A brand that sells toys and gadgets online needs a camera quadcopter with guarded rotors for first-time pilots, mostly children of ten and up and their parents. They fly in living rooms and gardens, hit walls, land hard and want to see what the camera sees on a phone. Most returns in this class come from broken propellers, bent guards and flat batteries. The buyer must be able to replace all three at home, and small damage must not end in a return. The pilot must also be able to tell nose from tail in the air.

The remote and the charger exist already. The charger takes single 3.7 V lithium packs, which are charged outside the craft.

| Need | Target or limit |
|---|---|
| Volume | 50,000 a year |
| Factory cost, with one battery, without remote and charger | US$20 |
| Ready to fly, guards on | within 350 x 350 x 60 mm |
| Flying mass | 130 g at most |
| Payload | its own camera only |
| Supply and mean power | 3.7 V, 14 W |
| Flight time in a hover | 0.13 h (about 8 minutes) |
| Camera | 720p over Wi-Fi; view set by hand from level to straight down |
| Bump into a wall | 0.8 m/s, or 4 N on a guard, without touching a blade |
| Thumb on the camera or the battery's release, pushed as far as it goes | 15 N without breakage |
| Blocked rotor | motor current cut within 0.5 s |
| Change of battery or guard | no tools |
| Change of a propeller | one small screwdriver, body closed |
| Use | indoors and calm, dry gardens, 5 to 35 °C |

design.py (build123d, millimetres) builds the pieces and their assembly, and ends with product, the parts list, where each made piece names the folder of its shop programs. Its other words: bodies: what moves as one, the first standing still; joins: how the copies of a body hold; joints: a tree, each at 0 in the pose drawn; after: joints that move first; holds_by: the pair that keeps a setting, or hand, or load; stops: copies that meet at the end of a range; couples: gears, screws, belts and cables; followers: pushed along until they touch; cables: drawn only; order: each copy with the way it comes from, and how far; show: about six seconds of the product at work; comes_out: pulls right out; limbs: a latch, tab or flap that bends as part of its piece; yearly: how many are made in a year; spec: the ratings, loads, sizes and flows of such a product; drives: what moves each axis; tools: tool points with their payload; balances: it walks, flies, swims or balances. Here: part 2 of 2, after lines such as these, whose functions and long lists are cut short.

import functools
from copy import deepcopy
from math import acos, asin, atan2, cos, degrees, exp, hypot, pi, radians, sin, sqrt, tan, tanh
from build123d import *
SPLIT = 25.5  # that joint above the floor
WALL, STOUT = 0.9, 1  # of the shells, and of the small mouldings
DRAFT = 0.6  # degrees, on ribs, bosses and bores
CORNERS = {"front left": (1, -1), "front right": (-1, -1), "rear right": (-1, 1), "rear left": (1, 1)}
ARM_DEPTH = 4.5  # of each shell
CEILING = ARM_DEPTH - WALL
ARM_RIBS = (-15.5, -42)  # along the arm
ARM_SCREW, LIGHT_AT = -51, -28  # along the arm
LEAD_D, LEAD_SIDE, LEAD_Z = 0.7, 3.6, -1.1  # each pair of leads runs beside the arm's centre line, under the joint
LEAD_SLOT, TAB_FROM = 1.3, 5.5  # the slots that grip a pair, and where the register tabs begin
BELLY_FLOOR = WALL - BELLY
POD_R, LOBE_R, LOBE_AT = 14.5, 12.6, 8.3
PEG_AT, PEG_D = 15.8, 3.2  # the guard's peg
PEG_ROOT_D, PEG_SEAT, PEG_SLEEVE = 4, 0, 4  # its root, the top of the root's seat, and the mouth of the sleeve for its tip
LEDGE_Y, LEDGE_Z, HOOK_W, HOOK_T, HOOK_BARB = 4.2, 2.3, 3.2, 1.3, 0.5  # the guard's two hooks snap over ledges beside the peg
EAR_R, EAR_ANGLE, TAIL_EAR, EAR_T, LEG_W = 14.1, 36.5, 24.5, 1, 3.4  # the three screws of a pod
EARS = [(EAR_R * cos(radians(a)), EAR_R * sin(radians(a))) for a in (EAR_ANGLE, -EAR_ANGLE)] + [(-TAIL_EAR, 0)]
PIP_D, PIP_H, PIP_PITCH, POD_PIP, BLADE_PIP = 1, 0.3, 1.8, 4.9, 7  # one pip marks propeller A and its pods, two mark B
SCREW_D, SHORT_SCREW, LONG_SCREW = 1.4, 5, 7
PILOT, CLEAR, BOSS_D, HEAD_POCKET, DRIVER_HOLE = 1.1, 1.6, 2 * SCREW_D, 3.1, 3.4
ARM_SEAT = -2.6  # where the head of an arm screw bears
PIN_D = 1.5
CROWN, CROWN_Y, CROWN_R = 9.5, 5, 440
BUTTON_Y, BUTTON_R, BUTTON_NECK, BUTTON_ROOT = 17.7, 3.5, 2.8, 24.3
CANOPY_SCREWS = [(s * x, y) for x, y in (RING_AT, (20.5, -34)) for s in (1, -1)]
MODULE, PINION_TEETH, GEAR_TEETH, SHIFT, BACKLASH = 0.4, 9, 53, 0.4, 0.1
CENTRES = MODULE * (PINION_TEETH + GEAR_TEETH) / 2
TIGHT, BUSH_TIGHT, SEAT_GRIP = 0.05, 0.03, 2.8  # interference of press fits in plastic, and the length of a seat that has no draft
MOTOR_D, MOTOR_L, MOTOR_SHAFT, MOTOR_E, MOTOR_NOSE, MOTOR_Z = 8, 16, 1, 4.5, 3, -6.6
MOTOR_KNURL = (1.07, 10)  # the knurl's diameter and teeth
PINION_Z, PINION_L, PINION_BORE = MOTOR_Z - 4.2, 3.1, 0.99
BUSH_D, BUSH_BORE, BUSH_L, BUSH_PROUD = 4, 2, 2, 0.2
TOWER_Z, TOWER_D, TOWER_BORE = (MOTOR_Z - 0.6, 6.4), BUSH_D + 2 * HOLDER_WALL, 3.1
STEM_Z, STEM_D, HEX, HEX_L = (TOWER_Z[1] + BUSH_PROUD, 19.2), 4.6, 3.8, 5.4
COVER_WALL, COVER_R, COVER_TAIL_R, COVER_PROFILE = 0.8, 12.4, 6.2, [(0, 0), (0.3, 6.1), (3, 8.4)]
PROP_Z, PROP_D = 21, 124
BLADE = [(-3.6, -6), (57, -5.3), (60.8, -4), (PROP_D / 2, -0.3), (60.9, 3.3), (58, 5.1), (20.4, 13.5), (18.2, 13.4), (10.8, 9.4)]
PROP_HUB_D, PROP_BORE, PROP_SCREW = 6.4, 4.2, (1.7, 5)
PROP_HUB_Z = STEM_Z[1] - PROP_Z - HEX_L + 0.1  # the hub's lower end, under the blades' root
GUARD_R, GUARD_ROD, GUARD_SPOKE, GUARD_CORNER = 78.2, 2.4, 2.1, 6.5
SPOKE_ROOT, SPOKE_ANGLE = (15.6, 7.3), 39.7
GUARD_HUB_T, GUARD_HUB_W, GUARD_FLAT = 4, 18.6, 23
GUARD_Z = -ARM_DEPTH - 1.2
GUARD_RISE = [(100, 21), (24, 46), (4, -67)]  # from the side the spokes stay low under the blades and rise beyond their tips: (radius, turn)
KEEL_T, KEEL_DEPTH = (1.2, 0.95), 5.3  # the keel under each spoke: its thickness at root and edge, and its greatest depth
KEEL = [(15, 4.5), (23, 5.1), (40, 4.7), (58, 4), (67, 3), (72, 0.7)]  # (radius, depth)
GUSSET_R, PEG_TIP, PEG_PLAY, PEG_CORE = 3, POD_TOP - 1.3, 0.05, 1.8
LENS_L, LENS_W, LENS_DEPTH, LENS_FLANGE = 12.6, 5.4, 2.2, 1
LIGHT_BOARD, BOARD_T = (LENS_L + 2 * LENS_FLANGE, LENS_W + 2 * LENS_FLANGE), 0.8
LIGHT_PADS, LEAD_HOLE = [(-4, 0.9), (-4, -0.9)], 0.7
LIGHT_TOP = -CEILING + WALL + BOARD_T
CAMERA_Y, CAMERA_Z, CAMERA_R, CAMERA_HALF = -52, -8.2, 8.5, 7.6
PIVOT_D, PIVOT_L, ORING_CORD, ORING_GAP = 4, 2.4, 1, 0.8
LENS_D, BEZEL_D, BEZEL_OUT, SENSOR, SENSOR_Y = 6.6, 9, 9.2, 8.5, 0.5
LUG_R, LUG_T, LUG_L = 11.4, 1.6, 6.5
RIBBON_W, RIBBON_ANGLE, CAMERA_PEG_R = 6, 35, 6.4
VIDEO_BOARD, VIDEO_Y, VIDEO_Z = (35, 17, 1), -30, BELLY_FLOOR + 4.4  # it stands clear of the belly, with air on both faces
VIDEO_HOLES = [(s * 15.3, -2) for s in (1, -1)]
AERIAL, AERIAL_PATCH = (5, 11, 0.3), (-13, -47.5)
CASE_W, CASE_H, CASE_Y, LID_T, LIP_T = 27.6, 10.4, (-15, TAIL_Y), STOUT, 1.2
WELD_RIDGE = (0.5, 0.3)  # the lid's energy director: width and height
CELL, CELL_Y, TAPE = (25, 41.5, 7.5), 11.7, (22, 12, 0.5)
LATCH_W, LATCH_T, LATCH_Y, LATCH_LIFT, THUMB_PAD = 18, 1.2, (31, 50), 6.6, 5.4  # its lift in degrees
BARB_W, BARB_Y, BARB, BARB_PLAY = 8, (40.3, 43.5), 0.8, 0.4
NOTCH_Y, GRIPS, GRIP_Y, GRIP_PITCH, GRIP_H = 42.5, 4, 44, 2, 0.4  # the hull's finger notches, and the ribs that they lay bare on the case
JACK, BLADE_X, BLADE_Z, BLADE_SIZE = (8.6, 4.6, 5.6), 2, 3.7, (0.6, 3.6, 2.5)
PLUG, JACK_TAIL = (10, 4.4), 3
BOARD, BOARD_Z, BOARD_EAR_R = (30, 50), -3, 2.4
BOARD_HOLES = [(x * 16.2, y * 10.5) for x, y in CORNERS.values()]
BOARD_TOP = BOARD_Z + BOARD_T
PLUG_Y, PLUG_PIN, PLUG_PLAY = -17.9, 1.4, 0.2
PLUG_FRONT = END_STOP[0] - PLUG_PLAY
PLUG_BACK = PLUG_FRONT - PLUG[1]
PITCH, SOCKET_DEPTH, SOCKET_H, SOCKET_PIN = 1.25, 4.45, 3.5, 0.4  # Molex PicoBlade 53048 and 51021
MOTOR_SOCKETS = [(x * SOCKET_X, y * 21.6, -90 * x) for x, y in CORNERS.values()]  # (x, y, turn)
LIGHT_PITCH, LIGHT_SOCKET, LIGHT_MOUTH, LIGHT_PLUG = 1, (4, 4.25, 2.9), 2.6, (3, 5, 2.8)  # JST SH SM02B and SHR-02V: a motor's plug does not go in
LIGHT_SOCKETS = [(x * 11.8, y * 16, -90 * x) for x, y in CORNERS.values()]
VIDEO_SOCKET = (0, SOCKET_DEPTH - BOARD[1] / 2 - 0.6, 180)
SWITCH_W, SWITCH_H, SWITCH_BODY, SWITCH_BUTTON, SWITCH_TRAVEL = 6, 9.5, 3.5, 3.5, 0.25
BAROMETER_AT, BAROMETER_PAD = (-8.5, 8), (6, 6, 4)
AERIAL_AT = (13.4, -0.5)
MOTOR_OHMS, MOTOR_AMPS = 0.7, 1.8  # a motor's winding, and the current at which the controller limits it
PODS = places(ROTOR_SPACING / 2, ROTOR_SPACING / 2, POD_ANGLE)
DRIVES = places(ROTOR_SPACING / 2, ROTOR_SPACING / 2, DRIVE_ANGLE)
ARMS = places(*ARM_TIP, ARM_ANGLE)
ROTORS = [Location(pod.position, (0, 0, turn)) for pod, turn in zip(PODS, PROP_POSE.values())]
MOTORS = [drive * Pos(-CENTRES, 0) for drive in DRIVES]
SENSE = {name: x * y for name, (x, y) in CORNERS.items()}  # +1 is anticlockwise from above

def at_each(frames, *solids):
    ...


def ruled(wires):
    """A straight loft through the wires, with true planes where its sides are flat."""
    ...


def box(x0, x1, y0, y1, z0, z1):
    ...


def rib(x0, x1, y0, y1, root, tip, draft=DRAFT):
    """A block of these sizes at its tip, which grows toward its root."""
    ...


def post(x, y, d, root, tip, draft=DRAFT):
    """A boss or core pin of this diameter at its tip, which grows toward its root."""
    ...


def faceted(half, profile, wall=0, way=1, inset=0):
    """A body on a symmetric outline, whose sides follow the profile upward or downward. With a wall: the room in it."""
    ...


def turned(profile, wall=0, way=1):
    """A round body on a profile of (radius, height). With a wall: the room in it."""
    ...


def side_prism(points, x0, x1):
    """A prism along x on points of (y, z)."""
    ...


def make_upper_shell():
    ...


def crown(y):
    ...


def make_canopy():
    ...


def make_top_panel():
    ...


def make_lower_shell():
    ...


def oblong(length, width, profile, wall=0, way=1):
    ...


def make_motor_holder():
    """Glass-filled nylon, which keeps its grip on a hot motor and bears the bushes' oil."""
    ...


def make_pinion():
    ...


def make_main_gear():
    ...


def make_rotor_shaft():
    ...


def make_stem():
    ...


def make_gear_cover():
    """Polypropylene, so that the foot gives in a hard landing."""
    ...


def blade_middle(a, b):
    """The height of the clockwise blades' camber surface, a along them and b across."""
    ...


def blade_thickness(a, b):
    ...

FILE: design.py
def blade_sheet(upper, lower, length, width):
    """A loft between two surfaces across both blades."""
    wires = []
    for a in range(-length, length + 1, 4):
        across = [width * k / 5 for k in range(-5, 6)]
        top, bottom = [[Vector(a, b, z(a, b)) for b in across] for z in (upper, lower)]
        curves = [Edge.make_spline(points, parameters=across) for points in (top, bottom)]
        wires.append(Wire([curves[0], Edge.make_line(top[-1], bottom[-1]), curves[1], Edge.make_line(bottom[0], top[0])]))
    return Solid.make_loft(wires)


def blade_pips(at):
    """A pip under each blade, so that the balance stays."""
    return [post(s * at, 0, PIP_D, 0, -blade_thickness(at, 0) / 2 - PIP_H, 10) for s in (1, -1)]


@functools.cache
def make_propeller_a():
    """Turns clockwise, seen from above."""
    seat = STEM_Z[1] - PROP_Z
    with BuildPart() as propeller:
        add(blade_sheet(lambda a, b: blade_middle(a, b) + blade_thickness(a, b) / 2, lambda a, b: blade_middle(a, b) - blade_thickness(a, b) / 2, 64, 15))
        with BuildSketch(Plane.XY.offset(-10)):
            with BuildLine():
                for s in (1, -1):
                    p = [(s * a, s * b) for a, b in BLADE]
                    Line(p[0], p[1])
                    Spline(*p[1:6], tangents=[Vector(p[1]) - Vector(p[0]), Vector(p[6]) - Vector(p[5])], tangent_scalars=(0.8, 0.8))
                    Line(p[5], p[6])
                    TangentArc(p[6], p[7], tangent=Vector(p[6]) - Vector(p[5]))
                    Polyline(p[7], p[8], (-p[0][0], -p[0][1]))
            make_face()
        extrude(amount=20, mode=Mode.INTERSECT)
        add(post(0, 0, PROP_HUB_D, 0, PROP_HUB_Z, 1))
        add([post(0, 0, PROP_BORE, 3, seat + WALL), post(0, 0, PROP_SCREW[0] + 0.2, 0, seat, 0)], mode=Mode.SUBTRACT)
        with BuildSketch(Plane.XY.offset(seat - HEX_L)):
            RegularPolygon(HEX / 2 + 0.03, 6, major_radius=False)
        extrude(amount=HEX_L, taper=DRAFT, mode=Mode.SUBTRACT)
        add(blade_pips(BLADE_PIP))
    return propeller.part


@functools.cache
def make_propeller_b():
    with BuildPart() as propeller:
        add(make_propeller_a())
        mirror(about=Plane.XZ, mode=Mode.REPLACE)
        add(blade_pips(BLADE_PIP + PIP_PITCH))
    return propeller.part


# ---- Guard
def guard_height(r):
    """The height of the rods' centres at r from the rotor's axis."""
    start, z, slope = GUARD_FLAT, GUARD_Z, 0
    for radius, turn in GUARD_RISE:
        radius, end = radius * turn / abs(turn), slope + radians(turn)
        run = min(max(r - start, 0), radius * (sin(end) - sin(slope)))
        z += radius * (cos(slope) - cos(asin(sin(slope) + run / radius)))
        start, slope = start + radius * (sin(end) - sin(slope)), end
    return z


def guard_knees():
    """The radii at which the arcs of a spoke begin and end."""
    radii, slope = [GUARD_FLAT], 0
    for radius, turn in GUARD_RISE:
        radii.append(radii[-1] + radius * abs(sin(radians(slope + turn)) - sin(radians(slope))))
        slope += turn
    return radii


def guard_spot(r):
    return Vector(r, 0, guard_height(r))


def spoke_path(start, end):
    """A spoke's centre line along x."""
    knees = guard_knees()
    radii = [start, *[r for r in knees if r < end - 0.1], end]
    return Wire([Edge.make_three_point_arc(*map(guard_spot, (a, (a + b) / 2, b))) if knees[0] <= a < knees[-1] else Edge.make_line(guard_spot(a), guard_spot(b)) for a, b in zip(radii, radii[1:])])


def rod(path, *sizes):
    """A round rod along a path, of one diameter or from one to another."""
    circles = [Wire.make_circle(d / 2, Plane(path @ t, x_dir=(0, 0, 1), z_dir=path % t)) for t, d in enumerate(sizes)]
    return Solid.sweep_multi(circles, path) if len(circles) > 1 else Solid.sweep(Face(circles[0]), path)


def spoke(start, end):
    """A rod with a drafted keel under it, which runs out toward the rim."""
    section = [(start, s * t / 2, GUARD_Z - depth) for t, depth, s in ((KEEL_T[0], 0, 1), (KEEL_T[0], 0, -1), (KEEL_T[1], KEEL_DEPTH, -1), (KEEL_T[1], KEEL_DEPTH, 1))]
    keel = Solid.sweep(Face(Wire.make_polygon(section)), spoke_path(start, KEEL[-1][0]))
    edge = [guard_spot(r) + (guard_spot(r + 0.01) - guard_spot(r)).normalized().rotate(Axis.Y, 90) * depth for r, depth in KEEL]
    side = Wire([Edge.make_spline(edge), *Wire.make_polygon([edge[-1], (edge[-1].X, 0, PROP_Z), (edge[0].X, 0, PROP_Z), edge[0]], close=False).edges()])
    return rod(spoke_path(start, end), GUARD_SPOKE) + (keel & Solid.extrude(Pos(0, -GUARD_SPOKE) * Face(side), (0, 2 * GUARD_SPOKE, 0)))


def guard_corner(centre, begin, end, side):
    """The centre line from a side spoke to the rim, on an arc in plan."""
    lifted = lambda t: Vector((p := centre + Vector(cos(a := begin + (end - begin) * t), sin(a)) * GUARD_CORNER).X, side * p.Y, guard_height(p.length))
    return Edge.make_spline([lifted(k / 6) for k in range(7)], [lifted(t + 1e-5) - lifted(t - 1e-5) for t in (0, 1)])


def hook_windows():
    """The openings in the hub through which the undersides of the barbs are formed. These slope at 60 degrees to the pull, so that a hand draws the guard off."""
    foot = -ARM_DEPTH - GUARD_HUB_T - 0.3
    corners = [((0.4, -1.7, foot), (0.4, 0.3, foot)), ((0.1, -1.1, LEDGE_Z + 0.75), (0.1, 0.1, LEDGE_Z + 0.05))]  # (beside the hook, past the ledge, height)
    return [ruled([Wire.make_polygon([(PEG_AT + side * (HOOK_W / 2 + x), s * (LEDGE_Y + y), z) for side, (x, y, z) in ((1, a), (1, b), (-1, b), (-1, a))]) for a, b in corners]) for s in (1, -1)]


@functools.cache
def make_guard():
    root, way = Vector(SPOKE_ROOT), Vector(cos(radians(SPOKE_ANGLE)), sin(radians(SPOKE_ANGLE)))
    beside = root + Vector(way.Y, -way.X) * GUARD_CORNER
    length = sqrt(beside.dot(way) ** 2 - beside.length ** 2 + (GUARD_R - GUARD_CORNER) ** 2) - beside.dot(way)
    centre = beside + way * length
    end, begin = atan2(centre.Y, centre.X), radians(SPOKE_ANGLE + 90)
    corners, knee = [guard_corner(centre, begin, end, s) for s in (1, -1)], root + way * length
    rim = Edge.make_three_point_arc(corners[0] @ 1, (GUARD_R, 0, guard_height(GUARD_R)), corners[1] @ 1)
    inner, reach = GUARD_R - GUARD_ROD / 2, GUARD_SPOKE / 2 + GUSSET_R
    foot = sqrt((inner - GUSSET_R) ** 2 - reach ** 2)
    with BuildPart() as gusset:
        with BuildSketch(Plane.XY.offset(guard_height(GUARD_R) - 0.6)):
            Polygon((foot + 0.7, -reach + 0.3), (GUARD_R - 0.2, -reach + 0.3), (GUARD_R - 0.2, reach - 0.3), (foot + 0.7, reach - 0.3), align=None)
            with Locations((foot, reach), (foot, -reach)):
                Circle(GUSSET_R + 0.35, mode=Mode.SUBTRACT)
        extrude(amount=1)
    with BuildPart() as guard:
        # The hub lies under the pod and plugs into it
        with BuildSketch(Plane.XY.offset(GUARD_Z)) as hub:
            with Locations((LOBE_AT, 0)):
                Circle(LOBE_R - 0.4)
            Circle(COVER_R + 0.5, mode=Mode.SUBTRACT)
            with Locations(*EARS[:2]):
                Circle(2.9, mode=Mode.SUBTRACT)
            with Locations((EARS[0][0] + 1.4, 0)):
                Rectangle(2 * LOBE_R, GUARD_HUB_W, align=(Align.MIN, Align.CENTER), mode=Mode.INTERSECT)
        extrude(amount=-ARM_DEPTH - GUARD_Z)
        extrude(hub.sketch, amount=-ARM_DEPTH - GUARD_HUB_T - GUARD_Z, taper=DRAFT)
        # The spokes' keels keep the blades clear in a bump of 4 N or 0.8 m/s
        add(spoke(PEG_AT + 1.5, GUARD_R))
        origin = knee - way * knee.length
        add(at_each([Location((origin.X, s * origin.Y, 0), (0, 0, s * SPOKE_ANGLE)) for s in (1, -1)], spoke(PEG_AT, knee.length)))
        add([rod(path, GUARD_SPOKE, GUARD_ROD) for path in corners] + [rod(rim, GUARD_ROD)])
        add(gusset.part)
        # The peg is held at its root by the lower shell and at its tip by the upper one
        tip = (PEG_D - PEG_PLAY) / 2
        add(Pos(PEG_AT, 0) * turned([(PEG_ROOT_D / 2, -ARM_DEPTH), (PEG_ROOT_D / 2 - 0.04, PEG_SEAT), (tip + 0.03, PEG_SLEEVE), (tip, PEG_TIP - 0.5), (tip - 0.45, PEG_TIP)]))
        hook = [(-HOOK_BARB, -ARM_DEPTH), (-HOOK_BARB, LEDGE_Z + 0.7), (0.3, LEDGE_Z + 2.1), (HOOK_T - 0.1, LEDGE_Z + 2.1), (HOOK_T + 0.3, -ARM_DEPTH)]  # (past the ledge, height)
        flanks = rib(PEG_AT - HOOK_W / 2, PEG_AT + HOOK_W / 2, -LOBE_R, LOBE_R, -ARM_DEPTH, LEDGE_Z + 3)
        add([side_prism([(s * (LEDGE_Y + y), z) for y, z in hook], PEG_AT - HOOK_W, PEG_AT + HOOK_W) & flanks for s in (1, -1)])
        add(hook_windows(), mode=Mode.SUBTRACT)
        add(post(PEG_AT, 0, PEG_CORE, -ARM_DEPTH - GUARD_HUB_T, PEG_SEAT - 1), mode=Mode.SUBTRACT)
    return guard.part


# ---- Lights
def lens_body(wall=0):
    return oblong(LENS_L, LENS_W, [(0, -WALL), (0.1, LENS_DEPTH - 1), (1, LENS_DEPTH)], wall, -1)


def make_light_lens():
    with BuildPart() as lens:
        with BuildSketch():
            SlotOverall(*LIGHT_BOARD)
        extrude(amount=WALL)
        add(lens_body())
        add(lens_body(WALL), mode=Mode.SUBTRACT)
    return lens.part


def make_light_board():
    with BuildPart() as board:
        with BuildSketch():
            SlotOverall(*LIGHT_BOARD)
            with Locations(*LIGHT_PADS):
                Circle(LEAD_HOLE / 2, mode=Mode.SUBTRACT)
        extrude(amount=BOARD_T)
    return board.part


# ---- Camera. A half lies with its pin along z and looks toward -x; two alike make the housing.
CAMERA_PROFILE = [(CAMERA_R, 0), (CAMERA_R - 0.1, CAMERA_HALF - 0.8), (CAMERA_R - 0.9, CAMERA_HALF)]


def camera_openings():
    lens = Rot(0, -90, 0) * post(0, 0, LENS_D + 0.1, 0, BEZEL_OUT + 1, 0)
    return [lens, *[Rot(0, 0, s * RIBBON_ANGLE) * rib(CAMERA_R - 2, CAMERA_R + 0.3, -0.6, 0.6, -1, RIBBON_W / 2 + 0.2) for s in (1, -1)]]


@functools.cache
def make_camera_half():
    roof = CAMERA_HALF - WALL / 2
    with BuildPart() as half:
        add(Rot(0, -90, 0) * turned([(BEZEL_D / 2, 0), (BEZEL_D / 2, BEZEL_OUT - 0.3), (BEZEL_D / 2 - 0.3, BEZEL_OUT)]))
        split(bisect_by=Plane.XY)
        add(turned(CAMERA_PROFILE))
        add(rib(0, LUG_R, -LUG_T / 2, LUG_T / 2, 0, LUG_L))
        add(Pos(0, 0, CAMERA_HALF) * turned([(PIVOT_D / 2, 0), (PIVOT_D / 2, PIVOT_L - 0.3), (PIVOT_D / 2 - 0.3, PIVOT_L)]))
        add(turned(CAMERA_PROFILE, STOUT), mode=Mode.SUBTRACT)
        add(post(0, 0, PIVOT_D - 2 * STOUT, CAMERA_HALF - STOUT, CAMERA_HALF + PIVOT_L - STOUT), mode=Mode.SUBTRACT)
        # Two ribs cradle the lens module
        module = box(SENSOR_Y - 4.05, SENSOR_Y + 1.05, -SENSOR, SENSOR, 0, SENSOR / 2 + 0.05)
        add([rib(SENSOR_Y - 5.2, SENSOR_Y + 2.2, s * 2.2, s * (2.2 + STOUT), roof, 3) - module for s in (1, -1)])
        add([post(0, s * CAMERA_PEG_R, CLEAR + 2 * STOUT, roof - 0.3, 0) for s in (1, -1)])
        add(Pos(0, CAMERA_PEG_R) * turned([(PIN_D / 2, 0), (PIN_D / 2, 2.2), (PIN_D / 2 - 0.25, 2.5)], way=-1))
        add(post(0, -CAMERA_PEG_R, CLEAR, 0, 3, 0), mode=Mode.SUBTRACT)
        add(camera_openings(), mode=Mode.SUBTRACT)
    return half.part


def make_lens_module():
    """It looks along z."""
    with BuildPart() as module:
        add(box(-SENSOR / 2, SENSOR / 2, -SENSOR / 2, SENSOR / 2, -SENSOR_Y - 1, -SENSOR_Y))
        add(box(-4, 4, -4, 4, -SENSOR_Y, 4 - SENSOR_Y))
        add(post(0, 0, LENS_D, 0, BEZEL_OUT - 0.3, 0))
        add(post(0, 0, 2, BEZEL_OUT, BEZEL_OUT - 1.3, 55), mode=Mode.SUBTRACT)
    return module.part


def make_o_ring():
    with BuildPart() as o_ring:
        Torus((PIVOT_D + ORING_CORD) / 2, ORING_CORD / 2)
    return o_ring.part


def make_video_board():
    length, width, thick = VIDEO_BOARD
    with BuildPart() as board:
        add(box(-length / 2, length / 2, -width / 2, width / 2, 0, thick))
        add(box(-4.5, 4.5, -6.5, 2.5, thick, thick + 1))  # video processor
        add(box(-5.5, 5.5, 4.5, 8, thick, thick + 1.2))  # ribbon socket
        add(box(-13, -7, -2, 7, thick, thick + 1.4))  # radio under its shield
        add([box(x, x + 3, 4, 7, thick, thick + 1.8) for x in (8, 13)])  # chokes
        add([post(x, y, CLEAR, 0, thick, 0) for x, y in VIDEO_HOLES], mode=Mode.SUBTRACT)
    return board.part


def make_video_aerial():
    with BuildPart() as aerial:
        with BuildSketch():
            RectangleRounded(*AERIAL[:2], 0.5)
        extrude(amount=AERIAL[2])
    return aerial.part


def make_foam_tape():
    with BuildPart() as tape:
        with BuildSketch():
            RectangleRounded(*TAPE[:2], 1)
        extrude(amount=TAPE[2])
    return tape.part


# ---- Battery
CASE = [(CASE_W / 2 - 1, CASE_Y[1], 1), (CASE_W / 2, CASE_Y[1] - 1, 1), (CASE_W / 2, CASE_Y[0] + 1.2, 1), (CASE_W / 2 - 1.2, CASE_Y[0], 1)]
TRAY_H = CASE_H - LID_T
JACK_Y = (CASE_Y[0], CASE_Y[0] + WALL + 0.15, CASE_Y[0] + JACK[1])


def tray_body(wall=0):
    return Pos(0, 0, TRAY_H) * faceted(CASE, [(0, 0), (0.1, TRAY_H - 0.5), (0.6, TRAY_H)], wall, -1)


def jack_notch():
    return rib(-JACK[0] / 2 - 0.05, JACK[0] / 2 + 0.05, CASE_Y[0] - 0.2, JACK_Y[1] + 0.1, TRAY_H + 1, WALL)


@functools.cache
def make_battery_tray():
    with BuildPart() as tray:
        add(tray_body())
        add(tray_body(WALL), mode=Mode.SUBTRACT)
        add(jack_notch(), mode=Mode.SUBTRACT)
        # Two ribs take the plug's push off the socket, and the cell's off its tails
        add([rib(s * 3.2, s * 5.2, JACK_Y[2] + 0.08, CELL_Y - CELL[1] / 2 - 0.1, WALL / 2, JACK[2]) for s in (1, -1)])
        # Ribs for finger and thumb
        add([rib(s * (CASE_W / 2 - 0.6), s * (CASE_W / 2 + GRIP_H - 0.1), y - 0.4, y + 0.4, TRAY_H, 0.6) for s in (1, -1) for y in (GRIP_Y + n * GRIP_PITCH for n in range(GRIPS))])
        # The latch is a tongue of the floor, with a barb and a tab that a fingertip presses and draws by
        with BuildSketch():
            with Locations((0, LATCH_Y[0])):
                Rectangle(LATCH_W + 2, LATCH_Y[1] - LATCH_Y[0] + 0.9, align=(Align.CENTER, Align.MIN))
                Rectangle(LATCH_W, LATCH_Y[1] - LATCH_Y[0], align=(Align.CENTER, Align.MIN), mode=Mode.SUBTRACT)
        extrude(amount=WALL + 0.05, mode=Mode.SUBTRACT)
        add(box(-LATCH_W / 2, LATCH_W / 2, LATCH_Y[0] - 2, LATCH_Y[1], 0, LATCH_T))
        add(side_prism([(BARB_Y[0], 0), (BARB_Y[1] - 0.6, -BARB), (BARB_Y[1], -BARB), (BARB_Y[1], 0)], -BARB_W / 2, BARB_W / 2))
        add(rib(-BARB_W / 2 - 1, BARB_W / 2 + 1, LATCH_Y[1] - 1.6, LATCH_Y[1] - 0.4, 0, -THUMB_PAD, 2))
    return tray.part


def weld_ridge():
    """The energy director under the lid's edge. It is drawn into the tray's rim, into which the ultrasonic weld melts it."""
    width, height = WELD_RIDGE
    outer, inner = (faceted(CASE, [((WALL - s * width) / 2, 0), ((WALL - s * 0.06) / 2, height)], way=-1) for s in (1, -1))
    return outer - inner - box(-JACK[0] / 2 - 0.5, JACK[0] / 2 + 0.5, CASE_Y[0], JACK_Y[2], -1, 1)


@functools.cache
def make_battery_lid():
    """Closed over the cell."""
    inner, lip = CASE_W / 2 - WALL - 0.1, -1.4
    with BuildPart() as lid:
        add(faceted(CASE, [(0, 0), (0.02, LID_T - 0.3), (0.3, LID_T)]))
        add(weld_ridge())
        for s in (1, -1):  # lips that locate it for welding
            add([rib(s * (inner - LIP_T), s * inner, y, y + 3.5, 0, lip) for y in (CASE_Y[0] + 2, CASE_Y[1] - 9)])
        add(rib(-6, 6, CASE_Y[1] - WALL - 0.1 - LIP_T, CASE_Y[1] - WALL - 0.1, 0, lip))
        stop = LATCH_T + (LATCH_Y[1] - LATCH_Y[0]) * sin(radians(LATCH_LIFT)) - TRAY_H  # two ribs stop the latch before a thumb can break it
        add([rib(x - LIP_T / 2, x + LIP_T / 2, LATCH_Y[1] - 2, LATCH_Y[1] + 0.8, 0, stop) for x in (BARB_W / 2, -BARB_W / 2)])
        add(rib(-JACK[0] / 2, JACK[0] / 2, CASE_Y[0] + 0.1, CASE_Y[0] + 0.1 + LIP_T, 0, WALL + JACK[2] - TRAY_H))
    return lid.part


def make_cell():
    with BuildPart() as cell:
        add(box(-CELL[0] / 2, CELL[0] / 2, 4.5 - CELL[1] / 2, CELL[1] / 2, 0, CELL[2]))
        fillet(cell.edges().filter_by(Axis.Y), 0.3 * CELL[2])
    return cell.part


def jack_tails(play=0):
    """The socket's two solder tails, which go straight into the protection board."""
    return [Pos(s * BLADE_X, JACK_Y[2], BLADE_Z) * Rot(-90, 0, 0) * post(0, 0, PLUG_PIN + play, 0, JACK_TAIL + play, 0) for s in (1, -1)]


def make_protection_board():
    with BuildPart() as board:
        add(box(0.75 - CELL[0] / 2, CELL[0] / 2 - 0.75, -CELL[1] / 2, 4.5 - CELL[1] / 2, 0.8, 4.4))
        fillet(board.faces().sort_by(Axis.Y)[0].edges(), 0.5)
        add([Pos(0, -CELL_Y, -WALL - TAPE[2]) * tail for tail in jack_tails(0.1)], mode=Mode.SUBTRACT)
    return board.part


def blades(y0, y1, play=0):
    thick, _, high = BLADE_SIZE
    return [box(s * BLADE_X - thick / 2, s * BLADE_X + thick / 2, y0, y1, BLADE_Z - high / 2 - play, BLADE_Z + high / 2 + play) for s in (1, -1)]


def make_battery_socket():
    with BuildPart() as socket:
        add(box(-JACK[0] / 2, JACK[0] / 2, JACK_Y[0], JACK_Y[1], WALL, WALL + JACK[2]))
        add(box(-JACK[0] / 2 - 1, JACK[0] / 2 + 1, JACK_Y[1], JACK_Y[2], WALL, WALL + JACK[2]))
        add(blades(JACK_Y[0], JACK_Y[0] + BLADE_SIZE[1] + 0.3, 0.3), mode=Mode.SUBTRACT)
        add(jack_tails())
    return socket.part

def make_battery_plug():
    """It hangs under the flight board, with two blades toward the battery."""
    top = BOARD_Z - BELLY_FLOOR
    with BuildPart() as plug:
        add(box(-PLUG[0] / 2, PLUG[0] / 2, PLUG_BACK, PLUG_FRONT, WALL, WALL + JACK[2]))
        add(box(-PLUG[0] / 2 + 1, PLUG[0] / 2 - 1, PLUG_Y - 1.5, PLUG_Y + 1.5, WALL, top))
        add(blades(PLUG_Y, CASE_Y[0] + BLADE_SIZE[1]))
        add([post(s * BLADE_X, PLUG_Y, PLUG_PIN, top, top + BOARD_T + 1, 0) for s in (1, -1)])
    return plug.part


# ---- Flight board and what stands on it
def pins(poles):
    return [((n - (poles - 1) / 2) * PITCH, 0) for n in range(poles)]


def socket_place(x, y, turn):
    return Location((x, y, BOARD_TOP), (0, 0, turn))


@functools.cache
def make_flight_board():
    with BuildPart() as board:
        with BuildSketch() as outline:
            RectangleRounded(*BOARD, 1)
            with Locations(*[(0, y) for _, y in BOARD_HOLES[::3]]):
                SlotCenterToCenter(2 * BOARD_HOLES[0][0], 2 * BOARD_EAR_R)
            fillet([v for v in outline.vertices() if abs(abs(v.X) - BOARD[0] / 2) < 0.01 and abs(v.Y) < BOARD[1] / 2 - 2], 0.6)
        extrude(amount=BOARD_T)
        holes = [(x, y, CLEAR) for x, y in BOARD_HOLES] + [(s * BLADE_X, PLUG_Y, PLUG_PIN + 0.2) for s in (1, -1)] + [(*AERIAL_AT, LEAD_HOLE)]
        for spot, poles in [*[(spot, 2) for spot in MOTOR_SOCKETS], (VIDEO_SOCKET, 4)]:
            holes += [((p := (socket_place(*spot) * Pos(*pin)).position).X, p.Y, SOCKET_PIN + 0.1) for pin in pins(poles)]
        add([post(x, y, d, 0, BOARD_T, 0) for x, y, d in holes], mode=Mode.SUBTRACT)
    return board.part


def plug_nose(poles, tight=0):
    half = (poles - 1) * PITCH / 2 + 1.05 + tight / 2
    return box(-half, half, 1.2, SOCKET_DEPTH, 0.5, SOCKET_H - 0.7) + box(-0.4, 0.4, 1.2, SOCKET_DEPTH, 0.5, SOCKET_H - 0.3)  # with its key


def lead_socket(poles):
    half = (poles - 1) * PITCH / 2 + 1.5
    with BuildPart() as socket:
        add(box(-half, half, -1.05, SOCKET_DEPTH, 0, SOCKET_H))
        add(plug_nose(poles), mode=Mode.SUBTRACT)
        add([post(x, y, SOCKET_PIN, 0, -BOARD_T - 1, 0) for x, y in pins(poles)])
    return socket.part


def lead_plug(poles):
    half = (poles - 1) * PITCH / 2 + 1.5
    with BuildPart() as plug:
        add(plug_nose(poles, TIGHT))
        add(box(-half, half, SOCKET_DEPTH, SOCKET_DEPTH + 1, 0.2, SOCKET_H - 0.2))
    return plug.part


def make_lead_socket():
    return lead_socket(2)


def make_lead_plug():
    return lead_plug(2)


def light_nose(tight=0):
    half, start = (LIGHT_PLUG[0] + tight) / 2, LIGHT_MOUTH - 3
    return box(-half, half, start, LIGHT_MOUTH, 0.5, LIGHT_SOCKET[2] - 0.5) + box(-half - 0.2, half + 0.2, start, LIGHT_MOUTH, 0.5, 1.1)  # with its keys


def make_light_socket():
    width, depth, height = LIGHT_SOCKET
    with BuildPart() as socket:
        add(box(-width / 2, width / 2, LIGHT_MOUTH - depth, LIGHT_MOUTH, 0, height))
        add(light_nose(), mode=Mode.SUBTRACT)
        add([box(x - 0.1, x + 0.1, LIGHT_MOUTH - depth - 0.7, 0, 0, 0.25) for x in (LIGHT_PITCH / 2, -LIGHT_PITCH / 2)])
    return socket.part


def make_light_plug():
    width, length, height = LIGHT_PLUG
    with BuildPart() as plug:
        add(light_nose(TIGHT))
        add(box(-width / 2, width / 2, LIGHT_MOUTH, LIGHT_MOUTH - 3 + length, 0.1, 0.1 + height))
    return plug.part


def make_video_socket():
    return lead_socket(4)


def make_video_plug():
    return lead_plug(4)


def make_switch_body():
    with BuildPart() as body:
        add(box(-SWITCH_W / 2, SWITCH_W / 2, -SWITCH_W / 2, SWITCH_W / 2, 0, SWITCH_BODY))
        add([box(-4.5, 4.5, y - 0.35, y + 0.35, 0, 0.3) for y in (-2.25, 2.25)])
        add(post(0, 0, SWITCH_BUTTON + 0.2, SWITCH_BODY, SWITCH_BODY - 1.3, 0), mode=Mode.SUBTRACT)
    return body.part


def make_switch_button():
    with BuildPart() as button:
        add(post(0, 0, SWITCH_BUTTON, SWITCH_BODY - 0.8, SWITCH_H, 0))
        chamfer(button.edges().group_by(Axis.Z)[-1], 0.15)
    return button.part


def make_barometer_pad():
    """Open-cell foam, stuck down round its edge."""
    with BuildPart() as pad:
        with BuildSketch():
            RectangleRounded(*BAROMETER_PAD[:2], 1)
        extrude(amount=BAROMETER_PAD[2])
    return pad.part


# ---- Motors, bushes and screws
def make_motor_can():
    with BuildPart() as can:
        add(post(0, 0, MOTOR_D, 0, -MOTOR_L, 0))
        fillet(can.edges().group_by(Axis.Z)[-1], 0.4)
        add(post(0, 0, MOTOR_NOSE, 0, 0.5, 0))
        add(post(0, 0, MOTOR_D - 1, -MOTOR_L, 0.4 - MOTOR_L, 0), mode=Mode.SUBTRACT)
        add(post(0, 0, MOTOR_SHAFT + 0.06, 0.5, 2 - MOTOR_L, 0), mode=Mode.SUBTRACT)
    return can.part


def make_motor_shaft():
    with BuildPart() as shaft:
        add(post(0, 0, MOTOR_SHAFT, 3 - MOTOR_L, MOTOR_E, 0))
        chamfer(shaft.edges().group_by(Axis.Z)[-1], 0.1)
        with BuildSketch(Plane.XY.offset(MOTOR_E - 0.5)):  # a straight knurl bites into the pinion
            with PolarLocations(MOTOR_KNURL[0] / 2 - 0.1, MOTOR_KNURL[1]):
                RegularPolygon(0.1, 3)
        extrude(amount=-2.5)
    return shaft.part


def make_bush():
    with BuildPart() as bush:
        add(post(0, 0, BUSH_D, 0, BUSH_L, 0))
        chamfer(bush.edges().filter_by(GeomType.CIRCLE), 0.15)
        add(post(0, 0, BUSH_BORE, 0, BUSH_L, 0), mode=Mode.SUBTRACT)
    return bush.part


def tapping_screw(d, length):
    head, high = 0.95 * d, 0.83 * d
    with BuildPart() as screw:
        add(turned([(0.15, -length), (d / 2, 0.8 * d - length), (d / 2, 0), (head, 0), (head, 0.58 * high), (0.7 * head, high)]))
        with Locations((0, 0, high)):
            for turn in (0, 90):
                Box(1.05 * d, 0.25 * d, high, rotation=(0, 0, turn), mode=Mode.SUBTRACT)
    return screw.part


def make_short_screw():
    return tapping_screw(SCREW_D, SHORT_SCREW)


def make_long_screw():
    return tapping_screw(SCREW_D, LONG_SCREW)


def make_propeller_screw():
    return tapping_screw(*PROP_SCREW)


# ---- Leads
def spot(frame, at, way):
    """A point of a lead and its direction, given in a frame of the airframe."""
    p = (frame * Pos(*at)).position
    return p, ((frame * Pos(Vector(at) + Vector(way))).position - p).normalized()


def lead(d, colour, spots, corner=(1, 1), bodies=()):
    flip = lambda v, lift: [round(corner[0] * v.X, 3), round(corner[1] * v.Y, 3), round(v.Z + lift, 3)]
    return {"d": d, "finish": colour + " plastic", "through": [[bodies[n] if n < len(bodies) else "frame", flip(p, SPLIT), flip(way, 0)] for n, (p, way) in enumerate(spots)]}


HERE, UP, DOWN, INBOARD = Location(), (0, 0, 1), (0, 0, -1), (-1, 0, 0)


def into_plug(socket, pin):
    return spot(socket_place(*socket), (pin, SOCKET_DEPTH + 1, SOCKET_H / 2), (0, -1, 0))


def motor_lead(s):
    """From the motor's rear cap down the duct, through the holder's slit and the arm's slots, and into its plug."""
    motor, arm, cap, v = MOTORS[3], ARMS[3], MOTOR_Z + MOTOR_L - 0.4, s * (LEAD_SLOT - LEAD_D + 0.1) / 2
    bend, side = (MOTOR_D + LEAD_D + 0.1) / 4, LEAD_SIDE + v
    return [spot(motor, (0, v, cap), UP), spot(motor, (-bend, v, cap + bend), INBOARD), spot(motor, (-2 * bend, v, cap), DOWN), spot(motor, (-2 * bend, v, LEAD_Z + bend + 0.4), DOWN),
            spot(motor, (-3 * bend - 0.4 + 0.5 * v, 1.1 * v + 0.7, LEAD_Z), (-1, 0.6, 0)), spot(motor, (CENTRES - TAIL_EAR + 0.4, side, LEAD_Z), INBOARD),
            *[spot(arm, (u, side, LEAD_Z), INBOARD) for u in (*ARM_RIBS, ARM_SCREW - 0.5)],
            spot(HERE, (23.5 - 0.45 * s, 29 + 0.15 * s, LEAD_Z), (-0.3, -1, 0)), into_plug(MOTOR_SOCKETS[3], -s * PITCH / 2)]


def light_lead(s):
    arm, (u, v), side = ARMS[3], LIGHT_PADS[0], -LEAD_SIDE + s * (LEAD_SLOT - LEAD_D + 0.1) / 2
    return [spot(arm, (LIGHT_AT + u, s * v, LIGHT_TOP), UP), spot(arm, (LIGHT_AT + u - 2.4, s * v - 0.7, LIGHT_TOP + 2.4), (-1, -0.45, 0)), *[spot(arm, (u, side, LEAD_Z), INBOARD) for u in (ARM_RIBS[1] + 0.5, ARM_SCREW - 0.5)],
            spot(HERE, (26 - 0.45 * s, 24 + 0.2 * s, LEAD_Z), (-0.5, -1, 0)), spot(socket_place(*LIGHT_SOCKETS[3]), (-s * LIGHT_PITCH / 2, LIGHT_MOUTH - 3 + LIGHT_PLUG[1], LIGHT_SOCKET[2] / 2), (0, -1, 0))]


VIDEO_TOP = VIDEO_Z + VIDEO_BOARD[2]


def video_lead(pin):
    return [spot(HERE, (10 - pin, VIDEO_Y - 5, VIDEO_TOP), UP), spot(HERE, (6.5 - 0.5 * pin, VIDEO_Y - 3.5 - 0.6 * pin, -2.8), (-0.8, 0.4, 0.5)), into_plug(VIDEO_SOCKET, pin)]


def ribbon():
    """It stands in a loop behind the camera, which pays out when the camera looks down."""
    slot = (0, cos(radians(RIBBON_ANGLE)), -sin(radians(RIBBON_ANGLE)))
    inside = [spot(Pos(0, CAMERA_Y, CAMERA_Z), tuple(Vector(slot) * r), slot) for r in ((SENSOR_Y + 1) / slot[1], CAMERA_R + 0.2)]
    loop = [spot(HERE, (0, VIDEO_Y + y, z), way) for y, z, way in ((-9.5, -10, UP), (-7.3, -1.5, (0, 1, 0)), (-5, -5.5, DOWN), (-2, VIDEO_TOP + 1.8, (0, 1, 0)))]
    return inside + loop + [spot(HERE, (0, VIDEO_Y + 4.5, VIDEO_TOP + 0.7), (0, 1, -0.3))]


VIDEO_AERIAL = [spot(HERE, (-11, VIDEO_Y - 5, VIDEO_TOP), UP), spot(HERE, (-12, VIDEO_Y - 11, VIDEO_TOP + 5), (-0.2, -1, 0)), spot(HERE, (*AERIAL_PATCH, BELLY_FLOOR + AERIAL[2]), DOWN)]
RADIO_AERIAL = [spot(HERE, (*AERIAL_AT, BOARD_TOP), UP), spot(HERE, (AERIAL_AT[0] - 0.5, AERIAL_AT[1] - 4, 1.4), (-0.2, -1, 0.3)), spot(HERE, (AERIAL_AT[0] - 3, AERIAL_AT[1] - 27, 8), (0, -1, 0))]

# ---- The assembly
FRAME, OVER = Pos(0, 0, SPLIT), Rot(180, 0, 0)
BATTERY = FRAME * Pos(0, 0, BELLY_FLOOR)
CAMERA = FRAME * Pos(0, CAMERA_Y, CAMERA_Z)
CAMERA_SIDES = [CAMERA * Plane((0, 0, 0), x_dir=(0, 1, 0), z_dir=(s, 0, 0)).location for s in (1, -1)]

if __name__ == "__main__":
    holder, can, motor_shaft, pinion, bush = make_motor_holder(), make_motor_can(), make_motor_shaft(), make_pinion(), make_bush()
    gear, shaft, stem, cover, guard = make_main_gear(), make_rotor_shaft(), make_stem(), make_gear_cover(), make_guard()
    lens, light, half, o_ring, tape = make_light_lens(), make_light_board(), make_camera_half(), make_o_ring(), make_foam_tape()
    socket, plug, light_socket, light_plug = make_lead_socket(), make_lead_plug(), make_light_socket(), make_light_plug()
    short, long, propeller_screw = make_short_screw(), make_long_screw(), make_propeller_screw()
    assembly = Compound(children=[
        FRAME * make_lower_shell(),  # Lower shell-1
        FRAME * make_upper_shell(),  # Upper shell-1
        FRAME * Pos(0, 0, ARM_DEPTH) * make_canopy(),  # Canopy-1
        FRAME * Pos(0, 0, ARM_DEPTH) * make_top_panel(),  # Top panel-1
        *[FRAME * drive * holder for drive in DRIVES],  # Motor holder
        *[FRAME * motor * Pos(0, 0, MOTOR_Z) * OVER * can for motor in MOTORS],  # Motor can
        *[FRAME * motor * Pos(0, 0, MOTOR_Z) * OVER * motor_shaft for motor in MOTORS],  # Motor shaft
        *[FRAME * motor * Pos(0, 0, PINION_Z) * pinion for motor in MOTORS],  # Pinion
        *[FRAME * drive * Pos(0, 0, z) * bush for z in (TOWER_Z[0] - BUSH_PROUD, STEM_Z[0] - BUSH_L) for drive in DRIVES],  # Bush
        *[FRAME * drive * gear for drive in DRIVES],  # Main gear
        *[FRAME * rotor * shaft for rotor in ROTORS],  # Rotor shaft
        *[FRAME * rotor * stem for rotor in ROTORS],  # Stem
        FRAME * ROTORS[0] * Pos(0, 0, PROP_Z) * make_propeller_a(),  # Blue propeller A-1
        FRAME * ROTORS[1] * Pos(0, 0, PROP_Z) * make_propeller_b(),  # Blue propeller B-1
        FRAME * ROTORS[2] * Pos(0, 0, PROP_Z) * make_propeller_a(),  # Black propeller A-1
        FRAME * ROTORS[3] * Pos(0, 0, PROP_Z) * make_propeller_b(),  # Black propeller B-1
        *[FRAME * rotor * Pos(0, 0, STEM_Z[1] + WALL) * propeller_screw for rotor in ROTORS],  # Propeller screw
        *[FRAME * drive * Pos(0, 0, -ARM_DEPTH) * cover for drive in DRIVES],  # Gear cover
        *[FRAME * pod * guard for pod in PODS],  # Guard
        *[FRAME * arm * Pos(LIGHT_AT, 0, -CEILING) * lens for arm in ARMS[:2]],  # Front light lens
        *[FRAME * arm * Pos(LIGHT_AT, 0, -CEILING) * lens for arm in ARMS[2:]],  # Rear light lens
        *[FRAME * arm * Pos(LIGHT_AT, 0, LIGHT_TOP) * OVER * light for arm in ARMS],  # Light board
        *[side * half for side in CAMERA_SIDES],  # Camera half
        *[side * Pos(0, 0, CAMERA_HALF + ORING_GAP / 2) * o_ring for side in CAMERA_SIDES],  # Friction O-ring
        CAMERA * Rot(90, 0, 0) * make_lens_module(),  # Lens module-1
        FRAME * Pos(0, VIDEO_Y, VIDEO_Z) * make_video_board(),  # Video board-1
        BATTERY * Pos(*AERIAL_PATCH) * make_video_aerial(),  # Video aerial-1
        FRAME * Pos(0, 0, BOARD_Z) * make_flight_board(),  # Flight board-1
        *[FRAME * socket_place(*at) * socket for at in MOTOR_SOCKETS],  # Lead socket
        *[FRAME * socket_place(*at) * plug for at in MOTOR_SOCKETS],  # Lead plug
        *[FRAME * socket_place(*at) * light_socket for at in LIGHT_SOCKETS],  # Light socket
        *[FRAME * socket_place(*at) * light_plug for at in LIGHT_SOCKETS],  # Light plug
        FRAME * socket_place(*VIDEO_SOCKET) * make_video_socket(),  # Video socket-1
        FRAME * socket_place(*VIDEO_SOCKET) * make_video_plug(),  # Video plug-1
        FRAME * Pos(0, BUTTON_Y, BOARD_TOP) * make_switch_body(),  # Power switch body-1
        FRAME * Pos(0, BUTTON_Y, BOARD_TOP) * make_switch_button(),  # Power switch button-1
        FRAME * Pos(*BAROMETER_AT, BOARD_TOP) * make_barometer_pad(),  # Barometer pad-1
        BATTERY * make_battery_plug(),  # Battery plug-1
        BATTERY * make_battery_tray(),  # Battery tray-1
        BATTERY * Pos(0, 0, TRAY_H) * make_battery_lid(),  # Battery lid-1
        BATTERY * Pos(0, CELL_Y, WALL) * tape,  # Foam tape-1
        BATTERY * Pos(0, CELL_Y, WALL + TAPE[2]) * make_cell(),  # Cell-1
        BATTERY * Pos(0, CELL_Y, WALL + TAPE[2]) * make_protection_board(),  # Protection board-1
        BATTERY * make_battery_socket(),  # Battery socket-1
        *[FRAME * Pos(x, y, BOARD_TOP) * short for x, y in BOARD_HOLES],  # Board screw
        *[FRAME * Pos(x, VIDEO_Y + y, VIDEO_TOP) * short for x, y in VIDEO_HOLES],  # Video screw
        *[FRAME * Pos(x, y, CEILING) * OVER * short for x, y in CANOPY_SCREWS],  # Canopy screw
        *[FRAME * arm * Pos(ARM_SCREW, 0, ARM_SEAT) * OVER * short for arm in ARMS],  # Arm screw
        *[FRAME * drive * Pos(x, y, -ARM_DEPTH - EAR_T) * OVER * long for drive in DRIVES for x, y in EARS],  # Pod screw
    ])


def copies(name, count, first=1):
    return [f"{name}-{n}" for n in range(first, first + count)]


def put(names, way=None, travel=30):
    return {"put": [names] if isinstance(names, str) else names, **({"from": list(way), "travel": travel} if way else {})}


def made(folder, material, finish):
    return {"folder": folder, "material": material, "finish": finish}


def bought(name, material, finish, grams):
    return {"bought": name, "material": material, "finish": finish, "grams": grams}


def world(place, z=0):
    return [round(v, 3) for v in (FRAME * place * Pos(0, 0, z)).position]


ARM_NUMBERS = list(enumerate(CORNERS, 1))
PROPELLERS = ["Blue propeller A-1", "Blue propeller B-1", "Black propeller A-1", "Black propeller B-1"]
SOCKETS = [*copies("Lead socket", 4), *copies("Light socket", 4), "Video socket-1"]
LEAD_COLOURS = {-1: ("red", "blue"), 1: ("white", "black")}  # plus, then minus
SHELL, BLACK, BLUE = "#48464e plastic", "#2c2c2c plastic", "#2f7bff plastic"
MOTOR = f"coreless motor 8 x 16, knurled shaft 1, 3.7 V, 58000 rpm, {MOTOR_AMPS} A, winding {MOTOR_OHMS} ohm"
CELL_NAME = "lithium polymer pouch cell 752540, 3.7 V, 650 mAh, 25 C, with protection board and thermistor"
SWITCH = "tactile switch 6 x 6 x 9.5, surface mount, 2.6 N"
BUTTON_PUSH = round(degrees(asin(SWITCH_TRAVEL / (BUTTON_ROOT - BUTTON_Y))), 1)


def spin(turns, **others):
    return {**{f"{name} rotor": 360 * turns * SENSE[name] for name in CORNERS}, **others}


product = {
    "name": "Camera quadcopter",
    "yearly": 50000,
    "pieces": {
        "Lower shell": made("lower_shell", "ABS", SHELL),
        "Upper shell": made("upper_shell", "ABS", SHELL),
        "Canopy": made("canopy", "ABS", SHELL),
        "Top panel": made("top_panel", "ABS", SHELL),
        "Motor holder": made("motor_holder", "PA6-GF30", BLACK),
        "Pinion": made("pinion", "PA6", "white plastic"),
        "Main gear": made("main_gear", "acetal (POM)", "white plastic"),
        "Rotor shaft": made("rotor_shaft", "stainless steel 304", "stainless steel"),
        "Stem": made("stem", "acetal (POM)", "white plastic"),
        "Blue propeller A": made("propeller_a", "PP", BLUE),
        "Blue propeller B": made("propeller_b", "PP", BLUE),
        "Black propeller A": made("propeller_a", "PP", "#363636 plastic"),
        "Black propeller B": made("propeller_b", "PP", "#363636 plastic"),
        "Gear cover": made("gear_cover", "PP", SHELL),
        "Guard": made("guard", "PP", BLACK),
        "Front light lens": made("light_lens", "PS", "clear"),
        "Rear light lens": made("light_lens", "PS", "#c0281e plastic"),
        "Light board": made("light_board", "FR4", "white plastic"),
        "Camera half": made("camera_half", "ABS", BLACK),
        "Foam tape": made("foam_tape", "foam", "white foam"),
        "Flight board": made("flight_board", "FR4", "green plastic"),
        "Barometer pad": made("barometer_pad", "foam", "black foam"),
        "Battery tray": made("battery_tray", "ABS", SHELL),
        "Battery lid": made("battery_lid", "ABS", SHELL),
        "Motor can": bought(MOTOR, "steel, nickel plated", "nickel", 3.6),
        "Motor shaft": bought(MOTOR, "stainless steel", "steel", 0.15),
        "Bush": bought("sintered bronze bush 2 x 4 x 2, oil filled", "sintered bronze", "bronze", 0.12),
        "Friction O-ring": {"bought": f"ORING {PIVOT_D}x{ORING_CORD}"},
        "Lens module": bought("camera lens module 720p, 90 degrees, with ribbon", "plastic and glass", "black plastic", 0.7),
        "Video board": bought("Wi-Fi 720p video module, 3.7 V, 1.3 W", "circuit board", "#16324f plastic", 2.1),
        "Video aerial": bought("2.4 GHz foil antenna, self-adhesive, with coaxial lead", "copper on polyimide", "black plastic", 0.1),
        "Lead socket": bought("board socket Molex PicoBlade 53048, 2 poles, 2 A", "nylon", "white plastic", 0.06),
        "Lead plug": bought("lead plug Molex PicoBlade 51021, 2 poles, 2 A", "nylon", "white plastic", 0.03),
        "Light socket": bought("board socket JST SH SM02B, 2 poles, 1 A", "nylon", "white plastic", 0.04),
        "Light plug": bought("lead plug JST SH SHR-02V, 2 poles, 1 A", "nylon", "white plastic", 0.02),
        "Video socket": bought("board socket Molex PicoBlade 53048, 4 poles, 1 A", "nylon", "white plastic", 0.1),
        "Video plug": bought("lead plug Molex PicoBlade 51021, 4 poles, 1 A", "nylon", "white plastic", 0.06),
        "Power switch body": bought(SWITCH, "pa6", "black plastic", 0.25),
        "Power switch button": bought(SWITCH, "pom", "grey plastic", 0.09),
        "Battery plug": bought("battery blade plug for boards, 2 poles, 4 mm pitch, 10 A", "nylon and brass", "black plastic", 0.7),
        "Battery socket": bought("battery blade socket, 2 poles, 4 mm pitch, 10 A", "nylon and brass", "black plastic", 0.4),
        "Cell": bought(CELL_NAME, "foil pouch, lithium polymer", "silver foil", 14.6),
        "Protection board": bought(CELL_NAME, "circuit board under polyimide tape", "yellow tape", 0.7),
        # The stem's hexagon carries the torque, so drag does not work on these screws in either sense
        "Propeller screw": {"bought": "TAPPING {}x{}".format(*PROP_SCREW), "finish": "blackened steel"},
        **{name: {"bought": f"TAPPING {SCREW_D}x{SHORT_SCREW}"} for name in ("Board screw", "Video screw", "Canopy screw", "Arm screw")},
        "Pod screw": {"bought": f"TAPPING {SCREW_D}x{LONG_SCREW}"},
    },
    "bodies": {
        "frame": ["Lower shell-1"],
        **{f"{name} rotor": [f"Main gear-{n}", f"Rotor shaft-{n}", f"Stem-{n}", PROPELLERS[n - 1], f"Propeller screw-{n}"] for n, name in ARM_NUMBERS},
        **{f"{name} motor": [f"Motor shaft-{n}", f"Pinion-{n}"] for n, name in ARM_NUMBERS},
        "camera": [*copies("Camera half", 2), *copies("Friction O-ring", 2), "Lens module-1"],
        "battery": ["Battery tray-1", "Battery lid-1", "Foam tape-1", "Cell-1", "Protection board-1", "Battery socket-1"],
        "switch button": ["Power switch button-1"],
    },
    "joins": [
        *[[f"{a}-{n}", f"{b}-{n}", "press"] for a, b in (("Motor can", "Motor holder"), ("Pinion", "Motor shaft"), ("Main gear", "Rotor shaft"), ("Stem", "Rotor shaft")) for n, _ in ARM_NUMBERS],
        *[[f"Bush-{n + k}", f"Motor holder-{n}", "press"] for k in (0, 4) for n, _ in ARM_NUMBERS],
        *[[guard_copy, "Lower shell-1", "snap"] for guard_copy in copies("Guard", 4)],
        *[[name, "Flight board-1", "solder"] for name in [*SOCKETS, "Power switch body-1", "Battery plug-1"]],
        *[[name.replace("socket", "plug"), name, "press"] for name in SOCKETS],  # the plugs have friction locks
        ["Camera half-1", "Camera half-2", "glue"],  # solvent cement
        ["Top panel-1", "Canopy-1", "glue"],  # solvent cement
        ["Barometer pad-1", "Flight board-1", "glue"],
        ["Video aerial-1", "Lower shell-1", "glue"],
        ["Foam tape-1", "Battery tray-1", "glue"], ["Cell-1", "Foam tape-1", "glue"],
        ["Battery socket-1", "Protection board-1", "solder"],
        ["Battery lid-1", "Battery tray-1", "weld"],  # by ultrasound
    ],
    "joints": [
        *[{"name": f"{name} rotor", "type": "hinge", "on": "frame", "moves": f"{name} rotor", "at": world(DRIVES[n - 1]), "axis": [0, 0, 1]} for n, name in ARM_NUMBERS],
        *[{"name": f"{name} motor", "type": "hinge", "on": "frame", "moves": f"{name} motor", "at": world(MOTORS[n - 1]), "axis": [0, 0, 1]} for n, name in ARM_NUMBERS],
        {"name": "camera tilt", "type": "hinge", "on": "frame", "moves": "camera", "at": world(Pos(0, CAMERA_Y, CAMERA_Z)), "axis": [1, 0, 0], "range": [0, 90], "holds_by": ["Friction O-ring-1", "Lower shell-1"]},
        {"name": "battery", "type": "slide", "on": "frame", "moves": "battery", "at": world(Pos(0, CELL_Y, BELLY_FLOOR + CASE_H / 2)), "axis": [0, 1, 0], "range": [0, 68], "comes_out": True, "after": {"latch": LATCH_LIFT}, "holds_by": ["Battery tray-1", "Lower shell-1"]},
        {"name": "switch", "type": "slide", "on": "frame", "moves": "switch button", "at": world(Pos(0, BUTTON_Y, BOARD_TOP + SWITCH_H)), "axis": [0, 0, -1], "range": [0, SWITCH_TRAVEL], "holds_by": ["Power switch button-1", "Power switch body-1"]},
    ],
    "limbs": [
        {"name": "latch", "of": "Battery tray-1", "box": [[-LATCH_W / 2 - 0.3, LATCH_Y[0], -THUMB_PAD - 0.3], [LATCH_W / 2 + 0.3, LATCH_Y[1] + 0.3, LATCH_T + 0.2]], "at": world(Pos(0, LATCH_Y[0], BELLY_FLOOR + LATCH_T / 2)), "axis": [1, 0, 0], "range": [0, LATCH_LIFT]},
        {"name": "power button", "of": "Canopy-1", "box": [[-BUTTON_R - 0.1, BUTTON_Y - BUTTON_R - 0.1, 2], [BUTTON_R + 0.1, BUTTON_ROOT, CROWN + 1]], "at": world(Pos(0, BUTTON_ROOT, ARM_DEPTH + crown(BUTTON_ROOT) - WALL / 2)), "axis": [1, 0, 0], "range": [0, BUTTON_PUSH]},
    ],
    "followers": [{"joint": "switch", "between": ["Power switch button-1", "power button"], "toward": -1}],
    "stops": [
        {"joint": "camera tilt", "at": 0, "between": ["Camera half-1", "Lower shell-1"]},
        {"joint": "camera tilt", "at": 90, "between": ["Camera half-1", "Upper shell-1"]},
        {"joint": "battery", "at": 0, "between": ["Battery tray-1", "Lower shell-1"]},
        {"joint": "latch", "at": LATCH_LIFT, "between": ["latch", "Battery lid-1"]},
    ],
    "couples": [{"follows": f"{name} motor", "drive": f"{name} rotor", "ratio": -GEAR_TEETH / PINION_TEETH, "between": [f"Pinion-{n}", f"Main gear-{n}"]} for n, name in ARM_NUMBERS],
    # 0.6 mN m per A above 0.2 A, through 53:9 at 92 %: 3.5 mN m at 1.3 A, 5 mN m at 1.8 A.
    # Hover takes 5500 rpm and 2.8 mN m; 7000 rpm on a cell at 3.8 V lift 1.6 times the weight.
    "drives": [{"joint": f"{name} rotor", "by": [f"Motor can-{n}", f"Motor shaft-{n}"], "rated": 0.0035, "peak": 0.005, "speed": 42000, "brake": False} for n, name in ARM_NUMBERS],
    "tools": [{"on": "Lens module-1", "at": world(Pos(0, CAMERA_Y - BEZEL_OUT, CAMERA_Z)), "payload_kg": 0}],
    "balances": True,
    # VBAT, 3.7 V, 8 A at most: cell, protection board, blade socket on its own tails, plug J1, planes of the flight board.
    # +3V0, 60 mA: regulator U2, for processor U1, motion sensor U3, barometer U4 and radio U5 with its wire aerial.
    # Motors, limited to 1.8 A each: switches Q1 to Q4 with flyback diodes, PicoBlade sockets J2 to J5, one 0.7 mm pair along each arm.
    # A starting or blocked motor would take 5 A. Shunts R17 to R20 give each motor's current to an analogue input of U1, which shortens the pulses
    # at the limit, and shuts Q1 to Q4 when a motor has stood at the limit on short pulses for 0.3 s.
    # Lights, 10 mA each: switch Q5, JST SH sockets J6 to J9, one 0.7 mm pair along each arm.
    # Video board, 0.35 A and a serial link: switch Q6 with its driver Q7, socket J10, four 0.6 mm leads; the lens module hangs on its ribbon, the aerial on its coaxial lead.
    # The power button SW1 wakes the processor or shuts all six switches; the remote's stop key shuts Q1 to Q4. No brakes or encoders.
    # The processor's firmware, the remote and the charger are not part of this design.
    "cables": [
        *[lead(LEAD_D, colour, motor_lead(s), corner) for name, corner in CORNERS.items() for s, colour in zip((-SENSE[name], SENSE[name]), LEAD_COLOURS[SENSE[name]])],
        *[lead(LEAD_D, colour, light_lead(s), corner) for name, corner in CORNERS.items() for s, colour in ((-SENSE[name], "red"), (SENSE[name], "green"))],
        *[lead(0.6, colour, video_lead(x)) for (x, _), colour in zip(pins(4), ("red", "black", "yellow", "white"))],
        lead(0.3, "black", ribbon(), bodies=["camera"] * 2),  # a flat ribbon 6 mm wide, given by its thickness
        lead(1.1, "grey", VIDEO_AERIAL),
        lead(0.6, "white", RADIO_AERIAL),
    ],
    "order": [
        *[step for n, _ in ARM_NUMBERS for step in (
            {"group": f"motor {n}", "steps": [put([f"Motor can-{n}", f"Motor shaft-{n}"]), put(f"Pinion-{n}", DOWN, 8)]},
            {"group": f"spindle {n}", "steps": [put(f"Rotor shaft-{n}"), put(f"Main gear-{n}", UP)]},
            {"group": f"drive {n}", "steps": [put(f"Motor holder-{n}"), put(f"Bush-{n}", DOWN, 6), put(f"Bush-{n + 4}", UP, 6), put(f"@motor {n}", UP), put(f"@spindle {n}", DOWN), put(f"Stem-{n}", UP, 10)]},
        )],
        {"group": "camera", "steps": [put("Camera half-1"), put("Lens module-1", (-1, 0, 0), 15), put("Camera half-2", (-1, 0, 0), 15), put("Friction O-ring-1", (1, 0, 0), 6), put("Friction O-ring-2", (-1, 0, 0), 6)]},
        {"group": "controller", "steps": [put("Flight board-1"), put(["Power switch body-1", "Power switch button-1"], UP, 10), put(SOCKETS, UP, 10), put("Battery plug-1", DOWN, 10), put("Barometer pad-1", UP, 10)]},
        {"group": "top", "steps": [put("Canopy-1"), put("Top panel-1", UP)]},
        {"group": "cell", "steps": [put(["Cell-1", "Protection board-1"]), put("Battery socket-1", (0, -1, 0), 6)]},
        {"group": "battery", "steps": [put("Battery tray-1"), put("Foam tape-1", UP), put("@cell", UP), put("Battery lid-1", UP)]},
        put("Lower shell-1"),
        put([*copies("Front light lens", 2), *copies("Rear light lens", 2)], UP),
        put(copies("Light board", 4), UP),
        put(["Video board-1", "Video aerial-1"], UP),
        put(copies("Video screw", 2), UP),
        put("@camera", UP),
        *[put(f"@drive {n}", UP) for n, _ in ARM_NUMBERS],
        put("@controller", UP),
        put(copies("Board screw", 4), UP),
        *[{"put": [f"{kind} plug-{n}" for kind in ("Lead", "Light") for n in numbers], "path": [[4 * s, 0, 0], [0, 0, 20]]} for s, numbers in ((1, (1, 4)), (-1, (2, 3)))],
        {"put": ["Video plug-1"], "path": [[0, -4, 0], [0, 0, 20]]},
        put("Upper shell-1", UP, 40),
        put(copies("Arm screw", 4), DOWN),
        put(copies("Gear cover", 4), DOWN),
        put(copies("Pod screw", 12), DOWN),
        put("@top", UP),
        put(copies("Canopy screw", 4), DOWN),
        put(copies("Guard", 4), DOWN, 60),
        put(PROPELLERS, UP),
        put(copies("Propeller screw", 4), UP),
        put("@battery", (0, 1, 0), 75),
    ],
    "show": [
        {"move": {"power button": BUTTON_PUSH}, "seconds": 0.3},
        {"move": {"power button": 0}, "seconds": 0.2},
        {"light": True, "seconds": 0.3},
        {"move": {"camera tilt": 60}, "seconds": 1},
        {"move": spin(2), "seconds": 1.2, "steady": True},
        {"move": spin(11), "seconds": 3, "steady": True},
    ],
    "spec": {"grams": 100, "size": [314, 304, None], "volts": 3.7, "watts": 14, "run_hours": 0.13},
}
